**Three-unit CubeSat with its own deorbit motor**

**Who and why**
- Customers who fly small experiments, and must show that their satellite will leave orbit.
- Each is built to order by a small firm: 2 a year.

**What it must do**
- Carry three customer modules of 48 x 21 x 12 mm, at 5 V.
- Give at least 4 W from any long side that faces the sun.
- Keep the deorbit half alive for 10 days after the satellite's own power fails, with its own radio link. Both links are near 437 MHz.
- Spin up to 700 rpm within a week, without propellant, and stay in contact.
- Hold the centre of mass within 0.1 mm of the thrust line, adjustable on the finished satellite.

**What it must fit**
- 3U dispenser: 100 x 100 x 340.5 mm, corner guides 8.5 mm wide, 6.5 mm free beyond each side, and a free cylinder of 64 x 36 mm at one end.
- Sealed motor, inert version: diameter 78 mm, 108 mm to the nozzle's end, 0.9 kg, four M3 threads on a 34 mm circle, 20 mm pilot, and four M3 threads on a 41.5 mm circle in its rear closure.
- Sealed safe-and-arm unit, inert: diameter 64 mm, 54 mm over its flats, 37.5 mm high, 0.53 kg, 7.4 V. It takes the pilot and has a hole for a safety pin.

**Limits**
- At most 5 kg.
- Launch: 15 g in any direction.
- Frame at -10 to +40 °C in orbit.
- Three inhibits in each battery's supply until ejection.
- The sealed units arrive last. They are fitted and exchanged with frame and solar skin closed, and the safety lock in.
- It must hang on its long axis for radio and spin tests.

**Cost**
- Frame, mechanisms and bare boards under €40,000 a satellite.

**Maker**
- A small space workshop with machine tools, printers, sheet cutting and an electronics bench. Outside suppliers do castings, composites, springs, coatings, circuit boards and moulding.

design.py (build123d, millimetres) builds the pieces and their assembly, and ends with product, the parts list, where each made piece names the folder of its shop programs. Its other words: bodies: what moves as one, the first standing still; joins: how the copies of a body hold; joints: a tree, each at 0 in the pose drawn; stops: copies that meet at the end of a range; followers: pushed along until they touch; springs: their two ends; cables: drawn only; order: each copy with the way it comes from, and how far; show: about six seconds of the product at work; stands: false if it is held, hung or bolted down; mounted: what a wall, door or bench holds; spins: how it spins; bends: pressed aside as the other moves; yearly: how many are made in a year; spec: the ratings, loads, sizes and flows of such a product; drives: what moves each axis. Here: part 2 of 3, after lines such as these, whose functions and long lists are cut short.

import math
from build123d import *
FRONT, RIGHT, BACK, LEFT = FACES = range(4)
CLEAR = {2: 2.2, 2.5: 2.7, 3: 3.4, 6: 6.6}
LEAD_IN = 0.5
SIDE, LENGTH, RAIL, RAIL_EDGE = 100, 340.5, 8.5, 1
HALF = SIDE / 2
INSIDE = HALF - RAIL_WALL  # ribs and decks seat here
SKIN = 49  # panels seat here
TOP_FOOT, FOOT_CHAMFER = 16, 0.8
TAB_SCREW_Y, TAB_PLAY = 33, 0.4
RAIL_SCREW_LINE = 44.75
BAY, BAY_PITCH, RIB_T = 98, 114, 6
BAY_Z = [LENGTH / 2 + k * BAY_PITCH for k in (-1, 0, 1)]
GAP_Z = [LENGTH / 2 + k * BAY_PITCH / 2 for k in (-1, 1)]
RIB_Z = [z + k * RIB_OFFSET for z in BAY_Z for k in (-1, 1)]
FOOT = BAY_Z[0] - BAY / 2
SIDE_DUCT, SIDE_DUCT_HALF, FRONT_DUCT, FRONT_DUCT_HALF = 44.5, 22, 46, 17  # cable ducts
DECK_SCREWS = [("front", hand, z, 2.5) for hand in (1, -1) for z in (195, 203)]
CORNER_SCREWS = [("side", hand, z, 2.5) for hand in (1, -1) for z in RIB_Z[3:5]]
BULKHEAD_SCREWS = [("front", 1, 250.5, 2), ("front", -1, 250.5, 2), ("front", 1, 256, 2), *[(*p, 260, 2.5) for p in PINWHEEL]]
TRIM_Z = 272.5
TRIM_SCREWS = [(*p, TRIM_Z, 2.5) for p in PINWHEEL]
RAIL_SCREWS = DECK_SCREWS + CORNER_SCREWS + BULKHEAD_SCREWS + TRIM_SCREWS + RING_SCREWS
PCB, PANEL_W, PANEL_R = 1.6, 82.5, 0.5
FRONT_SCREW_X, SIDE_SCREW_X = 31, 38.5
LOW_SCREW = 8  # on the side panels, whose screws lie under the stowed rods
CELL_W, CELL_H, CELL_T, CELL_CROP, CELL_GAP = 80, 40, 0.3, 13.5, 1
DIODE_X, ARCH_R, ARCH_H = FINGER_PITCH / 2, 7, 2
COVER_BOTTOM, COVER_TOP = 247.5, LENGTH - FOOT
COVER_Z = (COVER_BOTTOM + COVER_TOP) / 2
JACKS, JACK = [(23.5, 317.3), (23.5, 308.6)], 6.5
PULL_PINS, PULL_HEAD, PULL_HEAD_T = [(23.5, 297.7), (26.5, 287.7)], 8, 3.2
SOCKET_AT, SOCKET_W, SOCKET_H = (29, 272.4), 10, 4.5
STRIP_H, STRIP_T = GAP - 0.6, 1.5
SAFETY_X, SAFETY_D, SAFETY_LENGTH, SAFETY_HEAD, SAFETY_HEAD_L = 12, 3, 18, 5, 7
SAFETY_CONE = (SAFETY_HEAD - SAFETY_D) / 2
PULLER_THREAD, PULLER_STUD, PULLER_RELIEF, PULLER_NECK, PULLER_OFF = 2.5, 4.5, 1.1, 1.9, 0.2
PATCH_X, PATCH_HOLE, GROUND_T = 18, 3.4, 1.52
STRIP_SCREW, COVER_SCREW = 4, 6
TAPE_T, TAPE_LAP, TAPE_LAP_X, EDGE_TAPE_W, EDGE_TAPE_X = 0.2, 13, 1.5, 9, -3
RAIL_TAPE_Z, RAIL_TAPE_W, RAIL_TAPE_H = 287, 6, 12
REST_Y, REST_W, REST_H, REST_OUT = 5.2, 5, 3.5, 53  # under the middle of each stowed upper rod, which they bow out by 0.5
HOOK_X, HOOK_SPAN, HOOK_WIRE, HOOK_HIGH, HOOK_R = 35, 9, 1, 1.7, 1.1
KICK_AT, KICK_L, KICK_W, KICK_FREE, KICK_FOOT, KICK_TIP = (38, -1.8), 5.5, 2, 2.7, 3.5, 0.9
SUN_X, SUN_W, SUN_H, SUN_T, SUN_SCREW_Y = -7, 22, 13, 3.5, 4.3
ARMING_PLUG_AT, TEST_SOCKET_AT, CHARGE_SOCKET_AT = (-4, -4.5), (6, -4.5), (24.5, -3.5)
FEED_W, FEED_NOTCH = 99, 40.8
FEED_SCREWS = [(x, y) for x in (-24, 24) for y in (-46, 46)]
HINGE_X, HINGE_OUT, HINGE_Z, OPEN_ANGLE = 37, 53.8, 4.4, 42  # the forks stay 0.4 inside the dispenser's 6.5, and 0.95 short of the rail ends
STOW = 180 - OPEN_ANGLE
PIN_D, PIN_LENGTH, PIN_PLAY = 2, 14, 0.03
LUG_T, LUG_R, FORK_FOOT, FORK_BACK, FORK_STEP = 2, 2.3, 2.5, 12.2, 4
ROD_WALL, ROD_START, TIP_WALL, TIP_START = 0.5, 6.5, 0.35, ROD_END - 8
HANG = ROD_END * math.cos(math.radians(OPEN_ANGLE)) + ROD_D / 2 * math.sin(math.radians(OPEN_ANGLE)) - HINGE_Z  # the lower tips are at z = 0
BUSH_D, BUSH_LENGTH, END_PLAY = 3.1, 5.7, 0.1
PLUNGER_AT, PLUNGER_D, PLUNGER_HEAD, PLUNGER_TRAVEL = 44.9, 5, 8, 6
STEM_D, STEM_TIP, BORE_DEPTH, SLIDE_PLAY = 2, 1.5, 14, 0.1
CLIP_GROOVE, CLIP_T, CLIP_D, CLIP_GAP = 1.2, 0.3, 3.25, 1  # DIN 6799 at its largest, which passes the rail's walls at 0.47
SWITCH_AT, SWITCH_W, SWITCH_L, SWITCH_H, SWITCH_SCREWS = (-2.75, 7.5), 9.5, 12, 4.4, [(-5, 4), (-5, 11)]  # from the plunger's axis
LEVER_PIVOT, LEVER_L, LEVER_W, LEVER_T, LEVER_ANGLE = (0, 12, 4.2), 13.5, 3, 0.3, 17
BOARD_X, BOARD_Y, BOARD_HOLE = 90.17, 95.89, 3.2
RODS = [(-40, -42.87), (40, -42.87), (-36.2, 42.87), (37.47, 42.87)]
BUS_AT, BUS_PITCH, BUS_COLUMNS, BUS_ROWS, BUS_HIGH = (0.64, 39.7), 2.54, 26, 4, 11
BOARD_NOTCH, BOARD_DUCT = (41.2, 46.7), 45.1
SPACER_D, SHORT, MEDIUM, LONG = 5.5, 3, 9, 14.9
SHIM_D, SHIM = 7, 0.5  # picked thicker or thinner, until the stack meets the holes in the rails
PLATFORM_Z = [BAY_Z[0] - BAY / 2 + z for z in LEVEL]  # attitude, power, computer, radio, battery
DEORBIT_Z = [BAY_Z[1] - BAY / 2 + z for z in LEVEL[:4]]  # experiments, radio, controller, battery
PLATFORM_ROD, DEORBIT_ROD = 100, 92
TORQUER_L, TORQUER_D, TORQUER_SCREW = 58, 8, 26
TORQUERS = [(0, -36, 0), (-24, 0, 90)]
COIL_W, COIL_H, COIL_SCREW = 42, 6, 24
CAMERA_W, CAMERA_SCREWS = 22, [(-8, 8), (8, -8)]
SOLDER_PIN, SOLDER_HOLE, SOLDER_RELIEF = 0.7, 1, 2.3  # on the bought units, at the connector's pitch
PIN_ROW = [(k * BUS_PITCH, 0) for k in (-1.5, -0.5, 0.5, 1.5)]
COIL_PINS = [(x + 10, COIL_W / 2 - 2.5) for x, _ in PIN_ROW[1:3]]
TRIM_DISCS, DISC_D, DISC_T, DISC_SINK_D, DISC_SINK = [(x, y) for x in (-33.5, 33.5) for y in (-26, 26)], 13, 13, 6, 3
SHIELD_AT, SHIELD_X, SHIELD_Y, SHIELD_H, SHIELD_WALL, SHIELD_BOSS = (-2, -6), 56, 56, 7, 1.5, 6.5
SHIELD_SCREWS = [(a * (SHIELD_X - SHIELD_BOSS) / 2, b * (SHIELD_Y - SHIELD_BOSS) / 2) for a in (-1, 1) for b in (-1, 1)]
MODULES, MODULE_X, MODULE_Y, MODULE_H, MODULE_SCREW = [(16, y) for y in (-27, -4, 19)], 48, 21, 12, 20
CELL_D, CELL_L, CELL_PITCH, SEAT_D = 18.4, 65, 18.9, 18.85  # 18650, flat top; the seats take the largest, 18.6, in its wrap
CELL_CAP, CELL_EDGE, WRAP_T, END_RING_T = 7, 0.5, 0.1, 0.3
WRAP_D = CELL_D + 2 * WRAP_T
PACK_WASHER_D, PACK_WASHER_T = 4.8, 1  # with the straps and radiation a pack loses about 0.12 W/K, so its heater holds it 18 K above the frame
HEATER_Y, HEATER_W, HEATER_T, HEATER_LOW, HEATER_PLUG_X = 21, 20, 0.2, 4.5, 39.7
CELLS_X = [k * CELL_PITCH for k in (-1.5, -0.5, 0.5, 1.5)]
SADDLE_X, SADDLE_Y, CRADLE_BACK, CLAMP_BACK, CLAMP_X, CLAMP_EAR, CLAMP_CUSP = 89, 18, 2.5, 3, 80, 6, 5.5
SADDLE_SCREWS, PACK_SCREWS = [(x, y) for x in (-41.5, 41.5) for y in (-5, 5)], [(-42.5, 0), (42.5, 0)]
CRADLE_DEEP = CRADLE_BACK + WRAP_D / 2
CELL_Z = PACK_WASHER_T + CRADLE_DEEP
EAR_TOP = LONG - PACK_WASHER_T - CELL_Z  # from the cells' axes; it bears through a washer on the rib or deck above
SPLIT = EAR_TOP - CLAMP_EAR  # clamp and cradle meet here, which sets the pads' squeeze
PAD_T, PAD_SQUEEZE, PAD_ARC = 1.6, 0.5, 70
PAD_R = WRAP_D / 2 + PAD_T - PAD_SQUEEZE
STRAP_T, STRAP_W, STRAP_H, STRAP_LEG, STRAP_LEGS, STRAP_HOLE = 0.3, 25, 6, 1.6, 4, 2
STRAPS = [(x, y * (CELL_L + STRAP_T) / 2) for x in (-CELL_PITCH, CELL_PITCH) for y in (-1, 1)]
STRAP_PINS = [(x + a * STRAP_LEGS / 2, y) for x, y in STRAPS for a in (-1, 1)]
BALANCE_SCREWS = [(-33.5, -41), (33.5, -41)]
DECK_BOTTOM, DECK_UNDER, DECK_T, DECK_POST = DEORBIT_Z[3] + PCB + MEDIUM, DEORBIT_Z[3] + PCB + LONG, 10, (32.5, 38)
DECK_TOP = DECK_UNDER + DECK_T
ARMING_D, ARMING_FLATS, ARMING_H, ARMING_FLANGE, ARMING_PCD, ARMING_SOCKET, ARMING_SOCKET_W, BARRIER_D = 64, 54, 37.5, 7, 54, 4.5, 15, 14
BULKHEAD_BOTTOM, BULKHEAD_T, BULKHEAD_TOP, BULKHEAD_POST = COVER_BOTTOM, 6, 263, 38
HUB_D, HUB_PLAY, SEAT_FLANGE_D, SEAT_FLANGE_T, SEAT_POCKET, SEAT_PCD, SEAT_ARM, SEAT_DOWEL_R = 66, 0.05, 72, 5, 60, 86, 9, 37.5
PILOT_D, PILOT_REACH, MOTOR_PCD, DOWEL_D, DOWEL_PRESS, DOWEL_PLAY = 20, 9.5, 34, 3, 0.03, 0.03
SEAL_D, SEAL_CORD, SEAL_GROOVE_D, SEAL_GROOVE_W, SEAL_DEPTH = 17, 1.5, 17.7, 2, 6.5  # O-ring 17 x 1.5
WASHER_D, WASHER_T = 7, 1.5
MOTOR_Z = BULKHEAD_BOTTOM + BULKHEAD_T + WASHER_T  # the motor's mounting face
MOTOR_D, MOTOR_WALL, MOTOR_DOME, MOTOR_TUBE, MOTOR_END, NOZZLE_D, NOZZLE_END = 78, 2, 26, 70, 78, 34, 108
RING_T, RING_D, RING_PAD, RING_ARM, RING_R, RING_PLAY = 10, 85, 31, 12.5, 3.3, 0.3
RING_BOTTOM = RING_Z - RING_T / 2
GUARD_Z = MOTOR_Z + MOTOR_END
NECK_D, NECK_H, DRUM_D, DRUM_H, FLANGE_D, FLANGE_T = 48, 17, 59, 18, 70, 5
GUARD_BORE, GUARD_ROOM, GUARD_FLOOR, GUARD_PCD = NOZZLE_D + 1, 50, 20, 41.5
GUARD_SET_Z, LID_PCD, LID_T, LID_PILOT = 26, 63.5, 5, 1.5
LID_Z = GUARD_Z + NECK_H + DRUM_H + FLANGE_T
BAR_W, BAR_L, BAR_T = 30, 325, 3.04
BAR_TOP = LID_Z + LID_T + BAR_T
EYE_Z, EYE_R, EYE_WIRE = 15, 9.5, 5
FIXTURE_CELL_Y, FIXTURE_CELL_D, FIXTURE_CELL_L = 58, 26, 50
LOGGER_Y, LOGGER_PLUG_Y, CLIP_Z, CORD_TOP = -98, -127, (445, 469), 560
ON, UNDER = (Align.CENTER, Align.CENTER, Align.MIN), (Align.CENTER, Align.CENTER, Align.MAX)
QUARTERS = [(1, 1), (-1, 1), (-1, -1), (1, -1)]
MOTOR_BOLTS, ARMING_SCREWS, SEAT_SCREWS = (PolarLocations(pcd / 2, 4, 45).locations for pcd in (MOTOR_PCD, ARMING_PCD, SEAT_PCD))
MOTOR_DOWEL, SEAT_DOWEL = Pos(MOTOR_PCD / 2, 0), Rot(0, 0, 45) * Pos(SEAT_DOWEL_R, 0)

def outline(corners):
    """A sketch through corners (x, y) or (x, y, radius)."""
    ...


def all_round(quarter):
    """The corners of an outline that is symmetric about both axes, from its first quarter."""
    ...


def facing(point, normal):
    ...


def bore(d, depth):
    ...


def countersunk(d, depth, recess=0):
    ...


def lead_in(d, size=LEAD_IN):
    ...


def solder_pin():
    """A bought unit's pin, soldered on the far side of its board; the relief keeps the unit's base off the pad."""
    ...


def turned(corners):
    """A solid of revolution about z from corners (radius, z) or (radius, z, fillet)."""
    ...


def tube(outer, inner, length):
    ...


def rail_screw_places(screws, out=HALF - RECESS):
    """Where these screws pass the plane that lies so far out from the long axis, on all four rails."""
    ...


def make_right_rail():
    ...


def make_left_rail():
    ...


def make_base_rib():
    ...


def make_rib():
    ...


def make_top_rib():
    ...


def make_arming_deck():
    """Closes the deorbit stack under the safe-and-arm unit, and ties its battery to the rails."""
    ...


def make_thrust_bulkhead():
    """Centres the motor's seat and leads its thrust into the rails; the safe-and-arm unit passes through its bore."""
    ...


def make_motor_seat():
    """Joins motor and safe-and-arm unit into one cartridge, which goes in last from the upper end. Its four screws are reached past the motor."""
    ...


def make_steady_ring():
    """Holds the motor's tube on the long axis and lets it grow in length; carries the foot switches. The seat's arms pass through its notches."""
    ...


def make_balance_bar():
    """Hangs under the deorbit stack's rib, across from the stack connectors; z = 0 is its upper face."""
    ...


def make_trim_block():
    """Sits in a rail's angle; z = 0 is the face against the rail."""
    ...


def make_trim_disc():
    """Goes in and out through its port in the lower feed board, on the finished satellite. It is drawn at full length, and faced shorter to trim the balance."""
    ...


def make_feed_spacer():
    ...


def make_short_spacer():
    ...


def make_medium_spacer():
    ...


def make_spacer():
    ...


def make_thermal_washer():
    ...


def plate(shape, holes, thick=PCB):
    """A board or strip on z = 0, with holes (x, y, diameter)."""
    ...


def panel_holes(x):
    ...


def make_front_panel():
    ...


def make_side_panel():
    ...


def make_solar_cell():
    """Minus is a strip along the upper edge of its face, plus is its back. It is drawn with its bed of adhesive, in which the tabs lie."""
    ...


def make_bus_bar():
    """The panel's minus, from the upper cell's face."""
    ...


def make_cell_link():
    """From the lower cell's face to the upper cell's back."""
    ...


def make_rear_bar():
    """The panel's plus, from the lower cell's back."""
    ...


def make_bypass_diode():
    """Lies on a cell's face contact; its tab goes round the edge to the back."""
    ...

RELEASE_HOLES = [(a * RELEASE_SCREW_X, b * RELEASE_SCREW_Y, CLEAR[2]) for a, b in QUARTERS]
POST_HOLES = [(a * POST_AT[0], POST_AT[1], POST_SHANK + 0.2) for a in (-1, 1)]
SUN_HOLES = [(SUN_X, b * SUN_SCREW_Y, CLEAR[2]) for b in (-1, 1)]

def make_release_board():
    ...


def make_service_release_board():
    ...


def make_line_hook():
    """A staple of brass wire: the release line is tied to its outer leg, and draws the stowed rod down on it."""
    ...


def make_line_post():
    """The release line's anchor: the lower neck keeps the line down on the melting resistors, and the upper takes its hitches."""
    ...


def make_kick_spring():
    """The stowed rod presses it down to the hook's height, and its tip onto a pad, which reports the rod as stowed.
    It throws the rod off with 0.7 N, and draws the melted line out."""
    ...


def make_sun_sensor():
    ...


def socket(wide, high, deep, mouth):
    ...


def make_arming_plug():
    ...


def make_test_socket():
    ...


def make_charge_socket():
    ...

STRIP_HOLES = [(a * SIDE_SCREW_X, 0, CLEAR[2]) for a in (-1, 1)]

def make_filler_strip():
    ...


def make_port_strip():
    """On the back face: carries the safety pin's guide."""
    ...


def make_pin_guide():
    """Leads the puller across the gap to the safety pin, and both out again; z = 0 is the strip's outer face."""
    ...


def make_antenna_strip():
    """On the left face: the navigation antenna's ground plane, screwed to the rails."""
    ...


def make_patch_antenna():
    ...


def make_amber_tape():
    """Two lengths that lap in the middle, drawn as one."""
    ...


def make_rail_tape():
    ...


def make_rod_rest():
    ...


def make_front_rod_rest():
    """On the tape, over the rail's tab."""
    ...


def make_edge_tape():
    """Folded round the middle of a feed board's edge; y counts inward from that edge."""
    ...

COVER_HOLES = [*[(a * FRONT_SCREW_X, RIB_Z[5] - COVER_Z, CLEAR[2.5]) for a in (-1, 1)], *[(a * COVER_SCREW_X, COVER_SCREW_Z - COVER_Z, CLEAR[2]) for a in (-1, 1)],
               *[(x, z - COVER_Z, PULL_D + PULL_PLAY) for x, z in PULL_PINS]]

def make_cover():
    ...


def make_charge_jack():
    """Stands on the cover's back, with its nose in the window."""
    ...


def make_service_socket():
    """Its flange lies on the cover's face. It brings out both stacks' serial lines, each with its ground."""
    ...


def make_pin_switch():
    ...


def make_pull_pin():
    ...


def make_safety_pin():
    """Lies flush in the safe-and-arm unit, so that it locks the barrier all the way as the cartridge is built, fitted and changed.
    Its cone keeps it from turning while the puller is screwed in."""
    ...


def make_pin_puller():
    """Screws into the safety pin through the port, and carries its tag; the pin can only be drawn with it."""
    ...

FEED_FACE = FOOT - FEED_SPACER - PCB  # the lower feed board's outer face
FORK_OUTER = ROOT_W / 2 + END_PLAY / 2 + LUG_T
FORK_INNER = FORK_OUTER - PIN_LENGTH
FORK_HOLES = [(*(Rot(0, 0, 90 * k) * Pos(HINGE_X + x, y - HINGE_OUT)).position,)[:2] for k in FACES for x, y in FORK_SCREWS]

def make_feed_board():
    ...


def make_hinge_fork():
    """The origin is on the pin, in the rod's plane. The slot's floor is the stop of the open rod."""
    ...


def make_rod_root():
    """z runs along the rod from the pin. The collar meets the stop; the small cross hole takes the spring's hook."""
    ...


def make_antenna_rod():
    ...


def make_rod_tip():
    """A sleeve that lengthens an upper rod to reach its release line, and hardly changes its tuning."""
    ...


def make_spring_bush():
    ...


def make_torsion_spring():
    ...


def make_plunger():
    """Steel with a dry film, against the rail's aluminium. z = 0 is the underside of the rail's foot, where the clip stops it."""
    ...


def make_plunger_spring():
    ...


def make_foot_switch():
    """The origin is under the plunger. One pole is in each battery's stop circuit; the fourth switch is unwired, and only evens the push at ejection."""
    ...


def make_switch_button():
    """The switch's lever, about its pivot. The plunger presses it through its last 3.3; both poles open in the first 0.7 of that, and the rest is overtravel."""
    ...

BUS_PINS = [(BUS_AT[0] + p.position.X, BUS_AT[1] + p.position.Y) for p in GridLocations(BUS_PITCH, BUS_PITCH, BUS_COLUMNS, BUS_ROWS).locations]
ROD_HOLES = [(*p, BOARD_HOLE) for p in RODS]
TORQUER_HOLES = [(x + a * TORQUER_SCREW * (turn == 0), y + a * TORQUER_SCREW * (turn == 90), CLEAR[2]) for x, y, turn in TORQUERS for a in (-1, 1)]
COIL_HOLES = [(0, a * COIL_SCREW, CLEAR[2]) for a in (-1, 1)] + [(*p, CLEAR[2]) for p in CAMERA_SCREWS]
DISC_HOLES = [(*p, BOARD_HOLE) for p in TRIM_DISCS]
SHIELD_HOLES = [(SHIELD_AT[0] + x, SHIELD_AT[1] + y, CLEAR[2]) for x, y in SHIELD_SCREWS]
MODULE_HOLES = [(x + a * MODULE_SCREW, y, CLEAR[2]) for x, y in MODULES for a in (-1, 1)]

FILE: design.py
UNIT_PINS = [(*p, SOLDER_HOLE) for p in COIL_PINS + PIN_ROW]  # air coil and camera
MODULE_PINS = [(x + a, y, SOLDER_HOLE) for x, y in MODULES for a, _ in PIN_ROW]
SADDLE_HOLES = [(*p, CLEAR[2.5]) for p in SADDLE_SCREWS]


def board_outline():
    x, y = BOARD_NOTCH
    return outline(all_round([(BOARD_X / 2, y, 1), (x, y, 1), (x - 1.2, BOARD_Y / 2), (FRONT_DUCT_HALF + 2.5, BOARD_Y / 2), (FRONT_DUCT_HALF, BOARD_DUCT, 1)]))


def stack_board(holes=()):
    return plate(board_outline(), [*ROD_HOLES, *holes, *[(*p, 1.0) for p in BUS_PINS]])


def make_attitude_board():
    return stack_board(TORQUER_HOLES + COIL_HOLES + DISC_HOLES + UNIT_PINS)


def make_power_board():
    return stack_board()


def make_flight_computer():
    return stack_board()


def make_radio_board():
    return stack_board(SHIELD_HOLES)


def make_battery_board():
    return stack_board(SADDLE_HOLES + [(*p, STRAP_HOLE) for p in STRAP_PINS])


def make_experiment_board():
    return stack_board(MODULE_HOLES + MODULE_PINS)


def make_deorbit_controller():
    return stack_board()


def stack_connector(body_z, body_high, pin_top, pin_bottom):
    """z = 0 is the board's upper face."""
    with BuildPart() as part:
        with Locations((0, 0, body_z)):
            Box(BUS_COLUMNS * BUS_PITCH, BUS_ROWS * BUS_PITCH, body_high, align=ON)
        with BuildSketch(Plane.XY.offset(pin_bottom)):
            with GridLocations(BUS_PITCH, BUS_PITCH, BUS_COLUMNS, BUS_ROWS):
                Rectangle(0.64, 0.64)
        extrude(amount=pin_top - pin_bottom)
        if body_z == 0:
            with BuildSketch(Plane.XY.offset(body_high)):
                with GridLocations(BUS_PITCH, BUS_PITCH, BUS_COLUMNS, BUS_ROWS):
                    Rectangle(0.8, 0.8)
            extrude(amount=-7, mode=Mode.SUBTRACT)
    return part.part


BUS_TAIL = -PCB - LONG + BUS_HIGH - 6


def make_stack_socket():
    return stack_connector(0, BUS_HIGH, 0, -PCB - 1.2)


def make_stack_connector():
    return stack_connector(0, BUS_HIGH, 0, BUS_TAIL)


def make_stack_header():
    return stack_connector(-PCB - 2.5, 2.5, 1.2, BUS_TAIL)


def make_torque_rod():
    with BuildPart() as part:
        with Locations((0, 0, 5)):
            Cylinder(TORQUER_D / 2, TORQUER_L, rotation=(0, 90, 0))
        with GridLocations(2 * TORQUER_SCREW, 0, 2, 1):
            Box(TORQUER_L - 2 * TORQUER_SCREW, 10, 10, align=ON)
        with Locations(*[facing((a * TORQUER_SCREW, 0, 0), (0, 0, -1)) for a in (-1, 1)]):
            bore(2, 4.5)
    return part.part


def make_air_coil():
    with BuildPart() as part:
        with BuildSketch():
            RectangleRounded(COIL_W, COIL_W, 7)
            SlotCenterToCenter(2 * COIL_SCREW, 5.5, rotation=90)
            RectangleRounded(COIL_W - 10, COIL_W - 10, 2, mode=Mode.SUBTRACT)
        extrude(amount=-COIL_H)
        with Locations((0, COIL_SCREW), (0, -COIL_SCREW)):
            bore(2, 4.5)
        with Locations(*COIL_PINS):
            solder_pin()
    return part.part


def make_camera():
    """Looks out of the lower end, through the feed board."""
    with BuildPart() as part:
        with BuildSketch():
            RectangleRounded(CAMERA_W, CAMERA_W, 2)
        extrude(amount=-5)
        Cylinder(7, 11.5, align=UNDER)
        with Locations((0, 0, -11.5)):
            Cone(5.5, 2.5, 1.5, align=ON, mode=Mode.SUBTRACT)
        with Locations(*CAMERA_SCREWS):
            bore(2, 4.5)
        with Locations(*PIN_ROW):
            solder_pin()
    return part.part


def make_radio_shield():
    x, y, boss = SHIELD_X / 2 - SHIELD_WALL, SHIELD_Y / 2 - SHIELD_WALL, SHIELD_BOSS - SHIELD_WALL
    with BuildPart() as part:
        with BuildSketch():
            RectangleRounded(SHIELD_X, SHIELD_Y, 3)
        extrude(amount=SHIELD_H)
        extrude(outline(all_round([(x, y - boss, 2.5), (x - boss, y - boss, 2), (x - boss, y, 2.5)])), amount=SHIELD_H - SHIELD_WALL, mode=Mode.SUBTRACT)
        with Locations(*SHIELD_SCREWS):
            Hole(2 / 2)
    return part.part


def make_experiment():
    with BuildPart() as part:
        with BuildSketch():
            RectangleRounded(MODULE_X, MODULE_Y, 2)
        extrude(amount=MODULE_H)
        chamfer(part.faces().sort_by(Axis.Z)[-1].edges(), 0.6)
        with Locations(*[facing((a * MODULE_SCREW, 0, 0), (0, 0, -1)) for a in (-1, 1)]):
            bore(2, 4.5)
        with Locations(*[facing((*p, 0), (0, 0, -1)) for p in PIN_ROW]):
            solder_pin()
    return part.part


def make_cell_cradle():
    """A bar along x with seats for four wrapped cells, whose axes lie in z = 0. It stands on four washers, clear of the board."""
    with BuildPart() as part:
        with BuildSketch(Plane.XZ):
            with Locations((0, SPLIT)):
                Rectangle(SADDLE_X, CRADLE_DEEP + SPLIT, align=(Align.CENTER, Align.MAX))
            with Locations(*[(x, (SEAT_D - WRAP_D) / 2) for x in CELLS_X]):
                Circle(SEAT_D / 2, mode=Mode.SUBTRACT)
        extrude(amount=SADDLE_Y / 2, both=True)
        with Locations(*SADDLE_SCREWS):
            Hole(CLEAR[2.5] / 2)
        with Locations(*PACK_SCREWS):  # for the tips of the pack screws
            Hole(CLEAR[2] / 2)
    return part.part


def make_cell_clamp():
    """Its ears close on the cradle, so that the screws' force doesn't reach the cells, and are screwed to the frame above."""
    room, top = 3 * CELL_PITCH + SEAT_D + 0.3, PAD_R + CLAMP_BACK
    half = [(SADDLE_X / 2, SPLIT), (SADDLE_X / 2, EAR_TOP), (CLAMP_X / 2, EAR_TOP), (CLAMP_X / 2, top, 6)]
    with BuildPart() as part:
        with BuildSketch(Plane.XZ) as hollow:
            with Locations(*[(x, 0) for x in CELLS_X]):
                Circle(PAD_R)
            Rectangle(3 * CELL_PITCH, 2 * CLAMP_CUSP)
            Rectangle(room, 2 * CLAMP_EAR, align=(Align.CENTER, Align.MAX))
            Rectangle(room, 2 * top, mode=Mode.INTERSECT)
        extrude(Plane.XZ * outline(half + [(-c[0], *c[1:]) for c in half[::-1]]), amount=SADDLE_Y / 2, both=True)
        extrude(hollow.sketch, amount=SADDLE_Y / 2, both=True, mode=Mode.SUBTRACT)
        with Locations(*SADDLE_SCREWS):
            Hole(2.5 / 2)
        with Locations(*PACK_SCREWS):
            Hole(2 / 2)
    return part.part


def make_cell_pad():
    """Lines a seat of the clamp, so that it presses on each cell, thick or thin."""
    with BuildPart() as part:
        with BuildSketch(Plane.YZ.rotated((0, -PAD_ARC / 2, 0))):
            with Locations((0, PAD_R)):
                Rectangle(SADDLE_Y - 2, PAD_T, align=(Align.CENTER, Align.MAX))
        revolve(axis=Axis.Y, revolution_arc=PAD_ARC)
    return part.part


def make_cell_strap():
    """Joins the ends of two cells, and stands with two legs in the board. The origin is between the cells' axes."""
    inner, outer, tip = (STRAP_LEGS - STRAP_LEG) / 2, (STRAP_LEGS + STRAP_LEG) / 2, -CELL_Z - PCB - 1
    half = [(inner, -CELL_Z), (inner, tip), (outer, tip), (outer, -CELL_Z), (outer + 1.2, -CELL_Z), (outer + 1.2, -STRAP_H / 2, 1), (STRAP_W / 2, -STRAP_H / 2, 1), (STRAP_W / 2, STRAP_H / 2, 1)]
    with BuildPart() as part:
        extrude(outline(half + [(-c[0], *c[1:]) for c in half[::-1]]), amount=STRAP_T)
    return part.part


def make_battery_cell():
    r, rim = CELL_D / 2, CELL_L - END_RING_T
    return turned([(0, 0), (r - CELL_EDGE, 0), (r, CELL_EDGE), (r, rim - CELL_EDGE), (r - CELL_EDGE, rim), (CELL_CAP / 2, rim), (CELL_CAP / 2, CELL_L), (0, CELL_L)])


def make_cell_wrap():
    """Two turns of tape over the cell's own sleeve: they insulate the can from cradle, clamp and neighbours."""
    return tube(WRAP_D, CELL_D, CELL_L - 2 * CELL_EDGE)


def make_end_ring():
    """Covers the can's rim at the plus end, where the strap crosses it."""
    return tube(CELL_D, CELL_CAP + 1, END_RING_T)


def make_cell_heater():
    """A film that is stuck over the four cells, and down between them; their axes lie in z = 0."""
    with BuildPart() as part:
        with BuildSketch(Plane.XZ):
            with GridLocations(CELL_PITCH, 0, 4, 1):
                Circle(WRAP_D / 2 + HEATER_T)
            with Locations((0, HEATER_LOW)):
                Rectangle(3 * CELL_PITCH, HEATER_T, align=(Align.CENTER, Align.MIN))
                Rectangle(SADDLE_X, WRAP_D, align=(Align.CENTER, Align.MIN), mode=Mode.INTERSECT)
            with GridLocations(CELL_PITCH, 0, 4, 1):
                Circle(WRAP_D / 2, mode=Mode.SUBTRACT)
        extrude(amount=HEATER_W / 2, both=True)
    return part.part


def make_pack_washer():
    """Keeps a pack's heat from the board below and the frame above."""
    return tube(PACK_WASHER_D, CLEAR[2.5], PACK_WASHER_T)


# ---------------------------------------------------------------- deorbit unit
BARRIER_Z = GAP_Z[1] - BULKHEAD_BOTTOM


def make_arming_unit():
    """Bolts under the motor's seat, with the motor's pilot sealed in its socket; z = 0 is its mounting face."""
    flat = ARMING_FLATS / 2
    with BuildPart() as part:
        with BuildSketch():
            Circle(ARMING_D / 2)
            Rectangle(ARMING_FLATS, ARMING_FLATS, mode=Mode.INTERSECT)
        extrude(amount=-ARMING_H)
        chamfer(part.faces().sort_by(Axis.Z)[0].edges(), 1)
        bore(PILOT_D, PILOT_REACH + 0.5)
        lead_in(PILOT_D, 1)
        with Locations(*MOTOR_BOLTS):  # room for the heads of the motor's bolts
            bore(WASHER_D + 1, WASHER_T + 3.5)
        with Locations(*[p * facing((0, 0, -ARMING_H), (0, 0, -1)) for p in ARMING_SCREWS]):
            bore(CLEAR[3], ARMING_H)
            bore(6.5, ARMING_H - ARMING_FLANGE)
        with Locations(facing((-SAFETY_X, flat, BARRIER_Z), (0, 1, 0))):
            bore(SAFETY_D + SLIDE_PLAY, SAFETY_LENGTH + 1)
            bore(SAFETY_HEAD + SLIDE_PLAY, SAFETY_HEAD_L - SLIDE_PLAY / 2)
            lead_in(SAFETY_HEAD + SLIDE_PLAY)
            with Locations((0, 0, SLIDE_PLAY / 2 - SAFETY_HEAD_L)):  # the seat of the pin's cone
                lead_in(SAFETY_D + SLIDE_PLAY, SAFETY_CONE)
        with Locations((-flat, 0, BARRIER_Z)):  # the socket
            Box(2 * ARMING_SOCKET, ARMING_SOCKET_W, 6)
        with Locations(facing((0, -flat, BARRIER_Z), (0, -1, 0))):
            bore(BARRIER_D + 0.1, 45)
    return part.part


def make_barrier():
    """The unit's moving part; the bar on its end shows safe or armed."""
    with BuildPart() as part:
        Cylinder(BARRIER_D / 2, 44.8, align=UNDER)
        Box(12, 3, 2, align=ON)
    return part.part


def motor_dome(inset, top):
    """The motor's body, or the room that lies so far inside it, up to a height. z = 0 is the mounting face."""
    r, high = MOTOR_D / 2 - inset, MOTOR_DOME - 6 - inset
    with BuildPart() as part:
        with BuildSketch(Plane.XZ):
            with Locations((0, MOTOR_DOME)):
                Ellipse(r, high)
                Rectangle(2 * r, top - MOTOR_DOME, align=(Align.CENTER, Align.MIN))
            Rectangle(r, top, align=Align.MIN, mode=Mode.INTERSECT)
        revolve(axis=Axis.Z)
    return part.part


def make_motor_case():
    """Domed head with mounting boss and pilot, and the tube. The pilot reaches through the seat into the safe-and-arm unit."""
    pilot, low, seal = PILOT_D / 2 - 0.02, -WASHER_T - BULKHEAD_T - PILOT_REACH, -WASHER_T - BULKHEAD_T - SEAL_DEPTH
    groove = [(r, seal + a * SEAL_GROOVE_W / 2) for a in (-1, 1) for r in (SEAL_GROOVE_D / 2, pilot)[::a]]
    with BuildPart() as part:
        add(motor_dome(0, MOTOR_TUBE))
        add(turned([(0, low), (pilot - LEAD_IN, low), (pilot, low + LEAD_IN), *groove, (pilot, 0), (21, 0), (21, 6), (12, 6), (12, 9), (0, 9)]))
        add(motor_dome(MOTOR_WALL, MOTOR_TUBE + 1), mode=Mode.SUBTRACT)
        with Locations(*[facing(p.position, (0, 0, -1)) for p in MOTOR_BOLTS]):
            bore(3, 5.8)
        with Locations(facing(MOTOR_DOWEL.position, (0, 0, -1))):
            bore(DOWEL_D + DOWEL_PLAY, 3.5)
    return part.part


def make_motor_ballast():
    """The inert filling, which gives the unit its flight mass."""
    with BuildPart() as part:
        add(motor_dome(MOTOR_WALL + 0.1, MOTOR_TUBE - 6))
        with Locations((0, 0, MOTOR_TUBE - 6)):
            bore(NOZZLE_D, 10)
    return part.part


def make_motor_nozzle():
    """Convex rear closure with the sunk nozzle, shut by a weather seal."""
    r, inner, n = MOTOR_D / 2, MOTOR_D / 2 - MOTOR_WALL, NOZZLE_D / 2
    with BuildPart() as part:
        add(turned([(0, 68), (5, 68), (5, 64), (9, 57), (13, 57), (13, 69), (inner - 4, 68), (inner - 4, MOTOR_TUBE - 6), (inner, MOTOR_TUBE - 6), (inner, MOTOR_TUBE), (r, MOTOR_TUBE),
                    (r, MOTOR_TUBE + 3, 2), (26, MOTOR_END), (11.5, MOTOR_END), (n, NOZZLE_END - 8), (n, NOZZLE_END), (n - 1.5, NOZZLE_END), (5, 70), (0, 70)]))
        with Locations((0, 0, MOTOR_END)), Locations(*GUARD_BOLTS):
            bore(3, 6)
    return part.part


# ---------------------------------------------------------------- round end piece and hanging fixture
GUARD_PROFILE = [(NECK_D / 2, 0), (NECK_D / 2, NECK_H), (DRUM_D / 2, NECK_H), (DRUM_D / 2, NECK_H + DRUM_H), (FLANGE_D / 2, NECK_H + DRUM_H), (FLANGE_D / 2, LID_Z - GUARD_Z)]

LID_PILOT_R = GUARD_ROOM / 2 - 0.04
LID_PROFILE = [(LID_PILOT_R - 0.4, -LID_PILOT), (LID_PILOT_R, 0.4 - LID_PILOT), (LID_PILOT_R, 0), (FLANGE_D / 2, 0), (FLANGE_D / 2, LID_T)]
GUARD_BOLTS, LID_BOLTS = PolarLocations(GUARD_PCD / 2, 4, 45).locations, PolarLocations(LID_PCD / 2, 6, 15).locations
CENTRING = [Rot(0, 0, a) * facing((0, 0, GUARD_SET_Z), (1, 0, 0)) for a in (0, 120, 240)]


def make_end_piece():
    """Guards the nozzle on the ground and takes the hanger; three set screws centre it on the nozzle's lip."""
    high = LID_Z - GUARD_Z
    with BuildPart() as part:
        add(turned([(GUARD_BORE / 2, 0), *GUARD_PROFILE, (GUARD_ROOM / 2, high), (GUARD_ROOM / 2, GUARD_FLOOR), (GUARD_BORE / 2, GUARD_FLOOR)]))
        with Locations((0, 0, GUARD_FLOOR)), Locations(*GUARD_BOLTS):
            bore(CLEAR[3], GUARD_FLOOR)
        with Locations((0, 0, high)), Locations(*LID_BOLTS):
            bore(2.5, FLANGE_T)
        with Locations(*[p * Pos(0, 0, DRUM_D / 2) for p in CENTRING]):
            bore(4, (DRUM_D - GUARD_ROOM) / 2 + 1)
    return part.part


def make_end_lid():
    with BuildPart() as part:
        add(turned([(0, -LID_PILOT), *LID_PROFILE, (0, LID_T)]))
        Hole(6 / 2)
        with Locations((0, 0, LID_T)), Locations(*LID_BOLTS):
            countersunk(2.5, LID_T)
    return part.part


def make_hanger_bar():
    return plate(outline(all_round([(BAR_W / 2, BAR_L / 2, 2)])), [(0, 0, CLEAR[6])], BAR_T)


def make_eye_bolt():
    with BuildPart() as part:
        Cylinder(3, 9, align=UNDER)
        Cone(7, 5, 6, align=ON)
        with Locations((0, 0, EYE_Z)):
            Torus(EYE_R, EYE_WIRE / 2, rotation=(0, 90, 0))
    return part.part


def make_rope_clip():
    with BuildPart() as part:
        with BuildSketch():
            SlotOverall(14, 7)
        extrude(amount=3)
        with BuildLine() as bolt:
            FilletPolyline((-3.8, 0, 7), (-3.8, 0, -5), (3.8, 0, -5), (3.8, 0, 7), radius=3.7)
        with BuildSketch(Plane.XY.offset(7)):
            with Locations((-3.8, 0)):
                Circle(1.2)
        sweep(path=bolt.line)
        with BuildSketch(Plane.XY.offset(3)):
            with GridLocations(7.6, 0, 2, 1):
                RegularPolygon(2.9, 6)
        extrude(amount=2)
    return part.part


def make_logger_cell():
    r, half = FIXTURE_CELL_D / 2, FIXTURE_CELL_L / 2
    return turned([(0, -half), (r, -half, 1), (r, half - 1.5, 1), (3.5, half - 1.5), (3.5, half), (0, half)])


def make_cell_tape():
    """Over the cell and down to the bar on both sides; z = 0 is the bar."""
    r = FIXTURE_CELL_D / 2
    with BuildPart() as part:
        with BuildSketch(Plane.YZ):
            for grow, mode in ((TAPE_T, Mode.ADD), (0, Mode.SUBTRACT)):
                with Locations((0, r)):
                    Circle(r + grow, mode=mode)
                with Locations((0, r)):
                    Rectangle(2 * (r + grow), r + (mode == Mode.SUBTRACT), align=(Align.CENTER, Align.MAX), mode=mode)
            with Locations((r + 4, 0), (-r - 4, 0)):
                Rectangle(8, TAPE_T, align=(Align.CENTER, Align.MIN))
        extrude(amount=10.5, both=True)
    return part.part


def make_rate_logger():
    with BuildPart() as part:
        Box(18, 24, 12, align=ON)
        fillet(part.edges().filter_by(Axis.Z), 1.5)
    return part.part


def make_logger_plug():
    return socket(8, 8, 10, (5, 4))


# ---------------------------------------------------------------- standard parts
def screw(head, d, length):
    """ISO 4762 cap, ISO 7380 button, ISO 7045 pan, ISO 10642 countersunk or extra low; the shank points to -z."""
    r, top = d / 2, {"cap": d, "button": 0.55 * d, "pan": 0.8 * d, "sunk": 0, "low": 0.32 * d}[head]
    shape = {"cap": [(r, 0), (0.75 * d + 0.4, 0), (0.75 * d + 0.4, top)], "button": [(r, 0), (0.94 * d, 0), (0.94 * d, 0.2), (0.75 * d, 0.7 * top), (0.4 * d, top)],
             "pan": [(r, 0), (d, 0), (d, top / 2), (0.6 * d, top)], "sunk": [(r, -0.62 * d), (1.12 * d, 0)], "low": [(r, 0), (0.94 * d, 0), (0.94 * d, top / 2), (0.8 * d, top)]}[head]
    with BuildPart() as part:
        add(turned([(0, -length), (r, -length), *shape, (0, top)]))
        with BuildSketch(Plane.XY.offset(top)):
            RegularPolygon(0.35 * d, 6)
        extrude(amount=-0.4 * d, mode=Mode.SUBTRACT)
    return part.part


def nut(d, flats, high):
    with BuildPart() as part:
        with BuildSketch():
            RegularPolygon(flats / 2, 6, major_radius=False)
            Circle(d / 2, mode=Mode.SUBTRACT)
        extrude(amount=high)
    return part.part


def pin(d, length, align):
    with BuildPart() as part:
        Cylinder(d / 2, length, align=align)
    return part.part


def make_motor_seal():
    with BuildPart() as part:
        Torus((SEAL_D + SEAL_CORD) / 2, SEAL_CORD / 2)
    return part.part


def make_e_clip():
    with BuildPart() as part:
        with BuildSketch():
            Circle(CLIP_D / 2)
            Circle(CLIP_GROOVE / 2, mode=Mode.SUBTRACT)
            Rectangle(CLIP_D, CLIP_GAP, align=(Align.MIN, Align.CENTER), mode=Mode.SUBTRACT)
        extrude(amount=CLIP_T)
    return part.part


# ---------------------------------------------------------------- where the copies are
def on_face(face, z, out=SKIN):
    """Axes on a face: x to the right, y up, z outward."""
    return Rot(0, 0, 90 * face) * Pos(0, -out, z) * Rot(90, 0, 0)


def at_holes(board, holes, z=PCB):
    """Screws whose heads bear on a board: from above at height z, from below if z is 0."""
    return [board * Pos(h[0], h[1], z) * Rot(0 if z else 180, 0, 0) for h in holes]


def on_rods(z):
    return [Pos(x, y, z) for x, y in RODS]


HALF_TURNS = [Rot(0, 0, 0), Rot(0, 0, 180)]
ENDS = [Location(), Pos(0, 0, LENGTH) * Rot(180, 0, 0)]  # the upper antenna is the lower one turned over
HINGES = [end * Rot(0, 0, 90 * k) * Pos(HINGE_X, -HINGE_OUT, HINGE_Z) for end in ENDS for k in FACES]
ROOTS = [hinge * Rot(STOW, 0, 0) for hinge in HINGES]
FEEDS = [end * Pos(0, 0, FEED_FACE) for end in ENDS]
FRONT_BAYS, SIDE_BAYS = [(FRONT, 0), (FRONT, 1), (BACK, 0), (BACK, 1), (BACK, 2)], [(face, bay) for face in (RIGHT, LEFT) for bay in range(3)]
PANELS = [on_face(face, BAY_Z[bay]) * Rot(0, 0, 180 * (bay == 2)) for face, bay in FRONT_BAYS + SIDE_BAYS]
RELEASES = [on_face(face, GAP_Z[0]) for face in FACES]
STRIPS, STRIPS_T = [on_face(face, GAP_Z[1]) for face in (RIGHT, BACK, LEFT)], (STRIP_T, STRIP_T, GROUND_T)
COVER = on_face(FRONT, COVER_Z)
BOARDS = [Pos(0, 0, z) for z in PLATFORM_Z + DEORBIT_Z]
ATTITUDE, POWER, COMPUTER, RADIO, BATTERY, EXPERIMENTS, DEORBIT_RADIO, CONTROLLER, DEORBIT_BATTERY = BOARDS
PACKS = [board * Pos(0, 0, PCB + CELL_Z) for board in (BATTERY, DEORBIT_BATTERY)]
BATTERY_CELLS = [pack * Pos(x, 0, 0) * Rot(math.copysign(90, x), 0, 0) * Pos(0, 0, -CELL_L / 2) for pack in PACKS for x in CELLS_X]
FEET = [Rot(0, 0, turn) * Pos(PLUNGER_AT, -PLUNGER_AT, 0) for turn in (0, 180, -90, 90)]  # in the two right rails, then in the two left rails
PLUNGER_Z = LENGTH - TOP_FOOT
SWITCHES = [foot * Pos(0, 0, RING_BOTTOM + RING_T) for foot in FEET]
CELL_Y = (CELL_H + CELL_GAP) / 2
CELLS_END = CELL_Y + CELL_H / 2

AT = {
    "Right rail": [turn * Pos(HALF, -HALF, 0) for turn in HALF_TURNS],
    "Left rail": [turn * Pos(-HALF, -HALF, 0) for turn in HALF_TURNS],
    "Base rib": [Pos(0, 0, RIB_Z[0] - RIB_T / 2)],
    "Rib": [Pos(0, 0, z - RIB_T / 2) for z in RIB_Z[1:5]],
    "Top rib": [Pos(0, 0, RIB_Z[5] - RIB_T / 2)],
    "Rib screw": [facing((a * SKIN, b * TAB_SCREW_Y, z), (a, 0, 0)) for z in RIB_Z for a, b in QUARTERS] + rail_screw_places(CORNER_SCREWS),

    "Rail screw": rail_screw_places([s for s in DECK_SCREWS + BULKHEAD_SCREWS + TRIM_SCREWS if s[3] == 2.5]),
    "Ring screw": rail_screw_places([s for s in RAIL_SCREWS if s[3] == 2]),
    "Trim block": [on_face(face, TRIM_Z, INSIDE) * Pos(-RAIL_SCREW_LINE, 0, 0) for face in FACES],
    # Platform and deorbit stacks
    "Platform rod": on_rods(FOOT + PLATFORM_ROD + 1.5),
    "Deorbit rod": on_rods(BAY_Z[1] - BAY / 2 - 3 + DEORBIT_ROD),
    "Stack nut": on_rods(RIB_Z[1] + RIB_T / 2) + [p * Rot(180, 0, 0) for p in on_rods(RIB_Z[2] - RIB_T / 2)] + on_rods(DECK_TOP),
    "Stack shim": on_rods(PLATFORM_Z[0] - SHORT - SHIM) + on_rods(DEORBIT_Z[0] - SHORT - SHIM),
    "Short spacer": on_rods(PLATFORM_Z[0] - SHORT) + on_rods(DEORBIT_Z[0] - SHORT),
    "Spacer": [p for z in PLATFORM_Z + DEORBIT_Z[:3] for p in on_rods(z + PCB)],
    "Medium spacer": on_rods(DEORBIT_Z[3] + PCB),
    "Attitude board": [ATTITUDE], "Power board": [POWER], "Flight computer": [COMPUTER], "Radio board": [RADIO, DEORBIT_RADIO],
    "Battery board": [BATTERY, DEORBIT_BATTERY], "Experiment board": [EXPERIMENTS], "Deorbit controller": [CONTROLLER],
    "Stack socket": [board * Pos(*BUS_AT, PCB) for board in (ATTITUDE, EXPERIMENTS)],
    "Stack connector": [board * Pos(*BUS_AT, PCB) for board in (POWER, COMPUTER, RADIO, DEORBIT_RADIO, CONTROLLER)],
    "Stack header": [board * Pos(*BUS_AT, PCB) for board in (BATTERY, DEORBIT_BATTERY)],
    "Torque rod": [ATTITUDE * Pos(x, y, PCB) * Rot(0, 0, turn) for x, y, turn in TORQUERS],
    "Air coil": [ATTITUDE], "Camera": [ATTITUDE],
    "Trim disc": at_holes(ATTITUDE * Pos(0, 0, -DISC_T), DISC_HOLES, 0),
    "Disc screw": at_holes(ATTITUDE * Pos(0, 0, DISC_SINK - DISC_T), DISC_HOLES, 0),
    "Disc nut": at_holes(ATTITUDE, DISC_HOLES),
    "Balance bar": [Pos(0, 0, RIB_Z[2] - RIB_T / 2)],
    "Balance screw": [Pos(x, y, RIB_Z[2] + RIB_T / 2) for x, y in BALANCE_SCREWS],
    "Radio shield": [board * Pos(*SHIELD_AT, PCB) for board in (RADIO, DEORBIT_RADIO)],
    "Experiment": [EXPERIMENTS * Pos(x, y, PCB) for x, y in MODULES],
    "Board screw": at_holes(ATTITUDE, TORQUER_HOLES, 0) + at_holes(ATTITUDE, COIL_HOLES) + at_holes(RADIO, SHIELD_HOLES, 0) + at_holes(DEORBIT_RADIO, SHIELD_HOLES, 0) + at_holes(EXPERIMENTS, MODULE_HOLES, 0),
    "Cell cradle": PACKS, "Cell clamp": PACKS,
    "Battery cell": BATTERY_CELLS,
    "Cell wrap": [cell * Pos(0, 0, CELL_EDGE) for cell in BATTERY_CELLS],
    "End ring": [cell * Pos(0, 0, CELL_L - END_RING_T) for cell in BATTERY_CELLS],
    "Cell heater": [pack * Pos(0, HEATER_Y, 0) for pack in PACKS],
    "Pack washer": [pack * Pos(*p, z) for pack in PACKS for places, z in ((SADDLE_SCREWS, -CELL_Z), (PACK_SCREWS, EAR_TOP)) for p in places],
    "Cell pad": [pack * Pos(x, 0, 0) for pack in PACKS for x in CELLS_X],
    "Cell strap": [pack * Pos(x, y + STRAP_T / 2, 0) * Rot(90, 0, 0) for pack in PACKS for x, y in STRAPS],
    "Clamp screw": at_holes(BATTERY, SADDLE_HOLES, 0) + at_holes(DEORBIT_BATTERY, SADDLE_HOLES, 0),
    "Pack screw": [Pos(x, y, z) for z in (RIB_Z[1] + RIB_T / 2, DECK_TOP) for x, y in PACK_SCREWS],
    # Deorbit unit
    "Arming deck": [Pos(0, 0, DECK_BOTTOM)],
    "Arming unit": [Pos(0, 0, BULKHEAD_BOTTOM)],
    "Barrier": [on_face(FRONT, GAP_Z[1], ARMING_FLATS / 2)],
    "Arming screw": [Pos(0, 0, BULKHEAD_BOTTOM - ARMING_FLANGE) * p * Rot(180, 0, 0) for p in ARMING_SCREWS],
    "Thrust bulkhead": [Pos(0, 0, BULKHEAD_BOTTOM)], "Motor seat": [Pos(0, 0, BULKHEAD_BOTTOM)],
    "Seat screw": [Pos(0, 0, BULKHEAD_BOTTOM + BULKHEAD_T + SEAT_FLANGE_T) * p for p in SEAT_SCREWS],
    "Motor dowel": [Pos(0, 0, MOTOR_Z - 7) * p for p in (MOTOR_DOWEL, SEAT_DOWEL)],
    "Motor seal": [Pos(0, 0, BULKHEAD_BOTTOM - SEAL_DEPTH)],
    "Thermal washer": [Pos(0, 0, z - WASHER_T) * p for z in (MOTOR_Z, BULKHEAD_BOTTOM) for p in MOTOR_BOLTS],
    "Motor bolt": [Pos(0, 0, BULKHEAD_BOTTOM - WASHER_T) * p * Rot(180, 0, 0) for p in MOTOR_BOLTS],
    "Motor case": [Pos(0, 0, MOTOR_Z)], "Motor ballast": [Pos(0, 0, MOTOR_Z)], "Motor nozzle": [Pos(0, 0, MOTOR_Z)],
    "Steady ring": [Pos(0, 0, RING_BOTTOM)],
    # Separation plungers
    "Foot switch": SWITCHES, "Switch button": [switch * Pos(*LEVER_PIVOT) for switch in SWITCHES],
    "Switch screw": [switch * Pos(x, y, SWITCH_H) for switch in SWITCHES for x, y in SWITCH_SCREWS],
    "Plunger": [foot * Pos(0, 0, PLUNGER_Z) for foot in FEET],
    "Plunger spring": [foot * Pos(0, 0, LENGTH - BORE_DEPTH) for foot in FEET],
    "Plunger clip": [foot * Pos(0, 0, PLUNGER_Z - CLIP_T) * Rot(0, 0, -45) for foot in FEET],
    # Antennas
    "Feed board": FEEDS,
    "Feed spacer": [feed * Pos(x, y, PCB) for feed in FEEDS for x, y in FEED_SCREWS],
    "Edge tape": [FEEDS[0] * Rot(0, 0, 90 * face) * Pos(EDGE_TAPE_X, -FEED_W / 2) for face in FACES],
    "Feed screw": [p for feed in FEEDS for p in at_holes(feed, FEED_SCREWS, 0)],
    "Hinge fork": HINGES,
    "Fork screw": [p for feed in FEEDS for p in at_holes(feed, FORK_HOLES)],
    "Hinge pin": [hinge * Pos(FORK_OUTER, 0, 0) * Rot(0, -90, 0) for hinge in HINGES],
    "Spring bush": [hinge * Pos(FORK_INNER + LUG_T + END_PLAY / 2, 0, 0) * Rot(0, 90, 0) for hinge in HINGES],
    "Torsion spring": ROOTS, "Rod root": ROOTS,
    "Antenna rod": [root * Pos(0, 0, ROD_START) for root in ROOTS],
    "Rod tip": [root * Pos(0, 0, TIP_START) for root in ROOTS[4:]],
    # Skin
    "Front panel": PANELS[:5], "Side panel": PANELS[5:],
    "Solar cell": [panel * Pos(0, a * CELL_Y, PCB) for panel in PANELS for a in (1, -1)],
    "Bus bar": [panel * Pos(0, CELLS_END, PCB) for panel in PANELS],
    "Cell link": [panel * Pos(0, -CELL_GAP / 2, PCB) for panel in PANELS],
    "Rear bar": [panel * Pos(0, -CELLS_END, PCB) for panel in PANELS],
    "Bypass diode": [panel * Pos(DIODE_X, a * CELL_Y + CELL_H / 2, PCB + CELL_T) for panel in PANELS for a in (1, -1)],
    "Front panel screw": [p for panel in PANELS[:5] for p in at_holes(panel, panel_holes(FRONT_SCREW_X))] + at_holes(COVER, COVER_HOLES[:2]),
    "Side panel screw": [p for panel in PANELS[5:] for p in at_holes(panel, panel_holes(SIDE_SCREW_X))],
    "Service release board": RELEASES[:1], "Release board": RELEASES[1:],
    "Line hook": [board * Pos(a * HOOK_X, 0, 0) for board in RELEASES for a in (-1, 1)],
    "Line post": [board * Pos(x, y, PCB) for board in RELEASES for x, y, _ in POST_HOLES],
    "Kick spring": [board * Pos(a * KICK_AT[0], KICK_AT[1], PCB) * Rot(0, 0, 180 * (a > 0)) for board in RELEASES for a in (-1, 1)],
    "Arming plug": [RELEASES[0] * Pos(*ARMING_PLUG_AT, PCB)],
    "Test socket": [RELEASES[0] * Pos(*TEST_SOCKET_AT, PCB)],
    "Charge socket": [RELEASES[0] * Pos(*CHARGE_SOCKET_AT, PCB)],
    "Sun sensor": [board * Pos(SUN_X, 0, PCB) for board in RELEASES[1:]],
    "Sensor screw": [p for board in RELEASES[1:] for p in at_holes(board, SUN_HOLES, PCB + SUN_T)],
    "Sensor nut": [p for board in RELEASES[1:] for p in at_holes(board, SUN_HOLES, 0)],
    "Filler strip": STRIPS[:1], "Port strip": STRIPS[1:2], "Antenna strip": STRIPS[2:],
    "Pin guide": [STRIPS[1] * Pos(SAFETY_X, 0, STRIP_T)],
    "Patch antenna": [STRIPS[2] * Pos(PATCH_X, 0, GROUND_T)],
    "Strip screw": [p for board in RELEASES for p in at_holes(board, RELEASE_HOLES)] + [p for strip, t in zip(STRIPS, STRIPS_T) for p in at_holes(strip, STRIP_HOLES, t)],
    "Amber tape": [on_face(FRONT, (COVER_BOTTOM + BAY_Z[1] + BAY / 2) / 2)],
    "Rail tape": [on_face(FRONT, RAIL_TAPE_Z, HALF) * Pos(RAIL_SCREW_LINE, 0, 0)],
    "Front rod rest": [on_face(FRONT, GAP_Z[1]) * Pos(-HINGE_X, REST_Y, TAPE_T)],
    "Rod rest": [strip * Pos(-HINGE_X, REST_Y, t) for strip, t in zip(STRIPS, STRIPS_T)],
    "Cover": [COVER],
    "Cover screw": at_holes(COVER, COVER_HOLES[2:4]),
    "Charge jack": [COVER * Pos(x, z - COVER_Z, 0) for x, z in JACKS],
    "Service socket": [COVER * Pos(SOCKET_AT[0], SOCKET_AT[1] - COVER_Z, PCB)],
    "Pin switch": [COVER * Pos(x, z - COVER_Z, 0) for x, z in PULL_PINS],
    "Pull pin": [COVER * Pos(x, z - COVER_Z, PCB) for x, z in PULL_PINS],
    "Safety pin": [on_face(BACK, GAP_Z[1], ARMING_FLATS / 2) * Pos(SAFETY_X, 0, 0)],
    "Pin puller": [STRIPS[1] * Pos(SAFETY_X, 0, STRIP_T + PULLER_OFF)],
    # Round end piece and hanging fixture
    "End piece": [Pos(0, 0, GUARD_Z)],
    "End piece screw": [Pos(0, 0, GUARD_Z + GUARD_FLOOR) * p for p in GUARD_BOLTS],
    "Centring screw": [Pos(0, 0, GUARD_Z) * p * Pos(0, 0, NOZZLE_D / 2 + 12) for p in CENTRING],
    "End lid": [Pos(0, 0, LID_Z)],
    "Lid screw": [Pos(0, 0, LID_Z + LID_T) * p for p in LID_BOLTS],
    "Hanger bar": [Pos(0, 0, BAR_TOP - BAR_T)],
    "Eye bolt": [Pos(0, 0, BAR_TOP)],
    "Rope clip": [Pos(0, 0, z) * Rot(0, 0, 30) * Rot(90, 0, 0) * Pos(0, 0, 1.5) for z in CLIP_Z],
    "Logger cell": [Pos(0, a * FIXTURE_CELL_Y, BAR_TOP + FIXTURE_CELL_D / 2) * Rot(0, 90, 0) for a in (-1, 1)],
    "Cell tape": [Pos(0, a * FIXTURE_CELL_Y, BAR_TOP) for a in (-1, 1)],
    "Rate logger": [Pos(0, LOGGER_Y, BAR_TOP)],
    "Logger plug": [Pos(0, LOGGER_PLUG_Y, BAR_TOP)],
}
AT = {name: [Pos(0, 0, HANG) * place for place in places] for name, places in AT.items()}


def placed(name, piece):
    return [place * piece for place in AT[name]]


if __name__ == "__main__":
    assembly = Compound(children=[
        *placed("Right rail", make_right_rail()),  # Right rail
        *placed("Left rail", make_left_rail()),  # Left rail
        *placed("Base rib", make_base_rib()),  # Base rib
        *placed("Rib", make_rib()),  # Rib
        *placed("Top rib", make_top_rib()),  # Top rib
        *placed("Rib screw", screw("sunk", 2.5, 6)),  # Rib screw
        *placed("Rail screw", screw("sunk", 2.5, 8)),  # Rail screw
        *placed("Ring screw", screw("sunk", 2, 8)),  # Ring screw
        *placed("Trim block", make_trim_block()),  # Trim block
        *placed("Platform rod", pin(3, PLATFORM_ROD, UNDER)),  # Platform rod
        *placed("Deorbit rod", pin(3, DEORBIT_ROD, UNDER)),  # Deorbit rod
        *placed("Stack nut", nut(3, 5.5, 2.4)),  # Stack nut
        *placed("Stack shim", tube(SHIM_D, BOARD_HOLE, SHIM)),  # Stack shim
        *placed("Short spacer", make_short_spacer()),  # Short spacer
        *placed("Spacer", make_spacer()),  # Spacer
        *placed("Medium spacer", make_medium_spacer()),  # Medium spacer
        *placed("Attitude board", make_attitude_board()),  # Attitude board
        *placed("Power board", make_power_board()),  # Power board
        *placed("Flight computer", make_flight_computer()),  # Flight computer
        *placed("Radio board", make_radio_board()),  # Radio board
        *placed("Battery board", make_battery_board()),  # Battery board
        *placed("Experiment board", make_experiment_board()),  # Experiment board
        *placed("Deorbit controller", make_deorbit_controller()),  # Deorbit controller
        *placed("Stack socket", make_stack_socket()),  # Stack socket
        *placed("Stack connector", make_stack_connector()),  # Stack connector
        *placed("Stack header", make_stack_header()),  # Stack header
        *placed("Torque rod", make_torque_rod()),  # Torque rod
        *placed("Air coil", make_air_coil()),  # Air coil
        *placed("Camera", make_camera()),  # Camera
        *placed("Trim disc", make_trim_disc()),  # Trim disc
        *placed("Disc screw", screw("cap", 3, 14)),  # Disc screw
        *placed("Disc nut", nut(3, 5.5, 2.4)),  # Disc nut
        *placed("Balance bar", make_balance_bar()),  # Balance bar
        *placed("Balance screw", screw("cap", 2.5, 12)),  # Balance screw
        *placed("Radio shield", make_radio_shield()),  # Radio shield
        *placed("Experiment", make_experiment()),  # Experiment
        *placed("Board screw", screw("pan", 2, 5)),  # Board screw
        *placed("Cell cradle", make_cell_cradle()),  # Cell cradle
        *placed("Cell clamp", make_cell_clamp()),  # Cell clamp
        *placed("Battery cell", make_battery_cell()),  # Battery cell
        *placed("Cell wrap", make_cell_wrap()),  # Cell wrap
        *placed("End ring", make_end_ring()),  # End ring
        *placed("Cell heater", make_cell_heater()),  # Cell heater
        *placed("Pack washer", make_pack_washer()),  # Pack washer
        *placed("Cell pad", make_cell_pad()),  # Cell pad
        *placed("Cell strap", make_cell_strap()),  # Cell strap
        *placed("Clamp screw", screw("cap", 2.5, 14)),  # Clamp screw
        *placed("Pack screw", screw("cap", 2, 16)),  # Pack screw
        *placed("Arming deck", make_arming_deck()),  # Arming deck
        *placed("Arming unit", make_arming_unit()),  # Arming unit
        *placed("Barrier", make_barrier()),  # Barrier
        *placed("Arming screw", screw("cap", 3, 12)),  # Arming screw
        *placed("Thrust bulkhead", make_thrust_bulkhead()),  # Thrust bulkhead
        *placed("Motor seat", make_motor_seat()),  # Motor seat
        *placed("Seat screw", screw("cap", 3, 10)),  # Seat screw
        *placed("Motor dowel", pin(DOWEL_D, 10, ON)),  # Motor dowel
        *placed("Motor seal", make_motor_seal()),  # Motor seal
        *placed("Thermal washer", make_thermal_washer()),  # Thermal washer
        *placed("Motor bolt", screw("cap", 3, 14)),  # Motor bolt
        *placed("Motor case", make_motor_case()),  # Motor case
        *placed("Motor ballast", make_motor_ballast()),  # Motor ballast
        *placed("Motor nozzle", make_motor_nozzle()),  # Motor nozzle
        *placed("Steady ring", make_steady_ring()),  # Steady ring
        *placed("Foot switch", make_foot_switch()),  # Foot switch
        *placed("Switch button", make_switch_button()),  # Switch button
        *placed("Switch screw", screw("cap", 2, 8)),  # Switch screw
        *placed("Plunger", make_plunger()),  # Plunger
        *placed("Plunger spring", make_plunger_spring()),  # Plunger spring
        *placed("Plunger clip", make_e_clip()),  # Plunger clip
        *placed("Feed board", make_feed_board()),  # Feed board
        *placed("Feed spacer", make_feed_spacer()),  # Feed spacer
        *placed("Edge tape", make_edge_tape()),  # Edge tape
        *placed("Feed screw", screw("button", 2.5, 8)),  # Feed screw
        *placed("Hinge fork", make_hinge_fork()),  # Hinge fork
        *placed("Fork screw", screw("pan", 2, 4)),  # Fork screw
        *placed("Hinge pin", pin(PIN_D, PIN_LENGTH, ON)),  # Hinge pin
        *placed("Spring bush", make_spring_bush()),  # Spring bush
        *placed("Torsion spring", make_torsion_spring()),  # Torsion spring
        *placed("Rod root", make_rod_root()),  # Rod root
        *placed("Antenna rod", make_antenna_rod()),  # Antenna rod
        *placed("Rod tip", make_rod_tip()),  # Rod tip
        *placed("Front panel", make_front_panel()),  # Front panel
        *placed("Side panel", make_side_panel()),  # Side panel
        *placed("Solar cell", make_solar_cell()),  # Solar cell
        *placed("Bus bar", make_bus_bar()),  # Bus bar
        *placed("Cell link", make_cell_link()),  # Cell link
        *placed("Rear bar", make_rear_bar()),  # Rear bar
        *placed("Bypass diode", make_bypass_diode()),  # Bypass diode
        *placed("Front panel screw", screw("button", 2.5, 6)),  # Front panel screw
        *placed("Side panel screw", screw("low", 2.5, LOW_SCREW)),  # Side panel screw
        *placed("Service release board", make_service_release_board()),  # Service release board
        *placed("Release board", make_release_board()),  # Release board
        *placed("Line hook", make_line_hook()),  # Line hook
        *placed("Line post", make_line_post()),  # Line post
        *placed("Kick spring", make_kick_spring()),  # Kick spring
        *placed("Arming plug", make_arming_plug()),  # Arming plug
        *placed("Test socket", make_test_socket()),  # Test socket
        *placed("Charge socket", make_charge_socket()),  # Charge socket
        *placed("Sun sensor", make_sun_sensor()),  # Sun sensor
        *placed("Sensor screw", screw("pan", 2, 8)),  # Sensor screw
        *placed("Sensor nut", nut(2, 4, 1.6)),  # Sensor nut
        *placed("Filler strip", make_filler_strip()),  # Filler strip
        *placed("Port strip", make_port_strip()),  # Port strip
        *placed("Pin guide", make_pin_guide()),  # Pin guide
        *placed("Antenna strip", make_antenna_strip()),  # Antenna strip
        *placed("Patch antenna", make_patch_antenna()),  # Patch antenna
        *placed("Strip screw", screw("button", 2, STRIP_SCREW)),  # Strip screw
        *placed("Amber tape", make_amber_tape()),  # Amber tape
        *placed("Rail tape", make_rail_tape()),  # Rail tape
        *placed("Front rod rest", make_front_rod_rest()),  # Front rod rest
        *placed("Rod rest", make_rod_rest()),  # Rod rest
        *placed("Cover", make_cover()),  # Cover
        *placed("Cover screw", screw("low", 2, COVER_SCREW)),  # Cover screw
        *placed("Charge jack", make_charge_jack()),  # Charge jack
        *placed("Service socket", make_service_socket()),  # Service socket
        *placed("Pin switch", make_pin_switch()),  # Pin switch
        *placed("Pull pin", make_pull_pin()),  # Pull pin
        *placed("Safety pin", make_safety_pin()),  # Safety pin
        *placed("Pin puller", make_pin_puller()),  # Pin puller
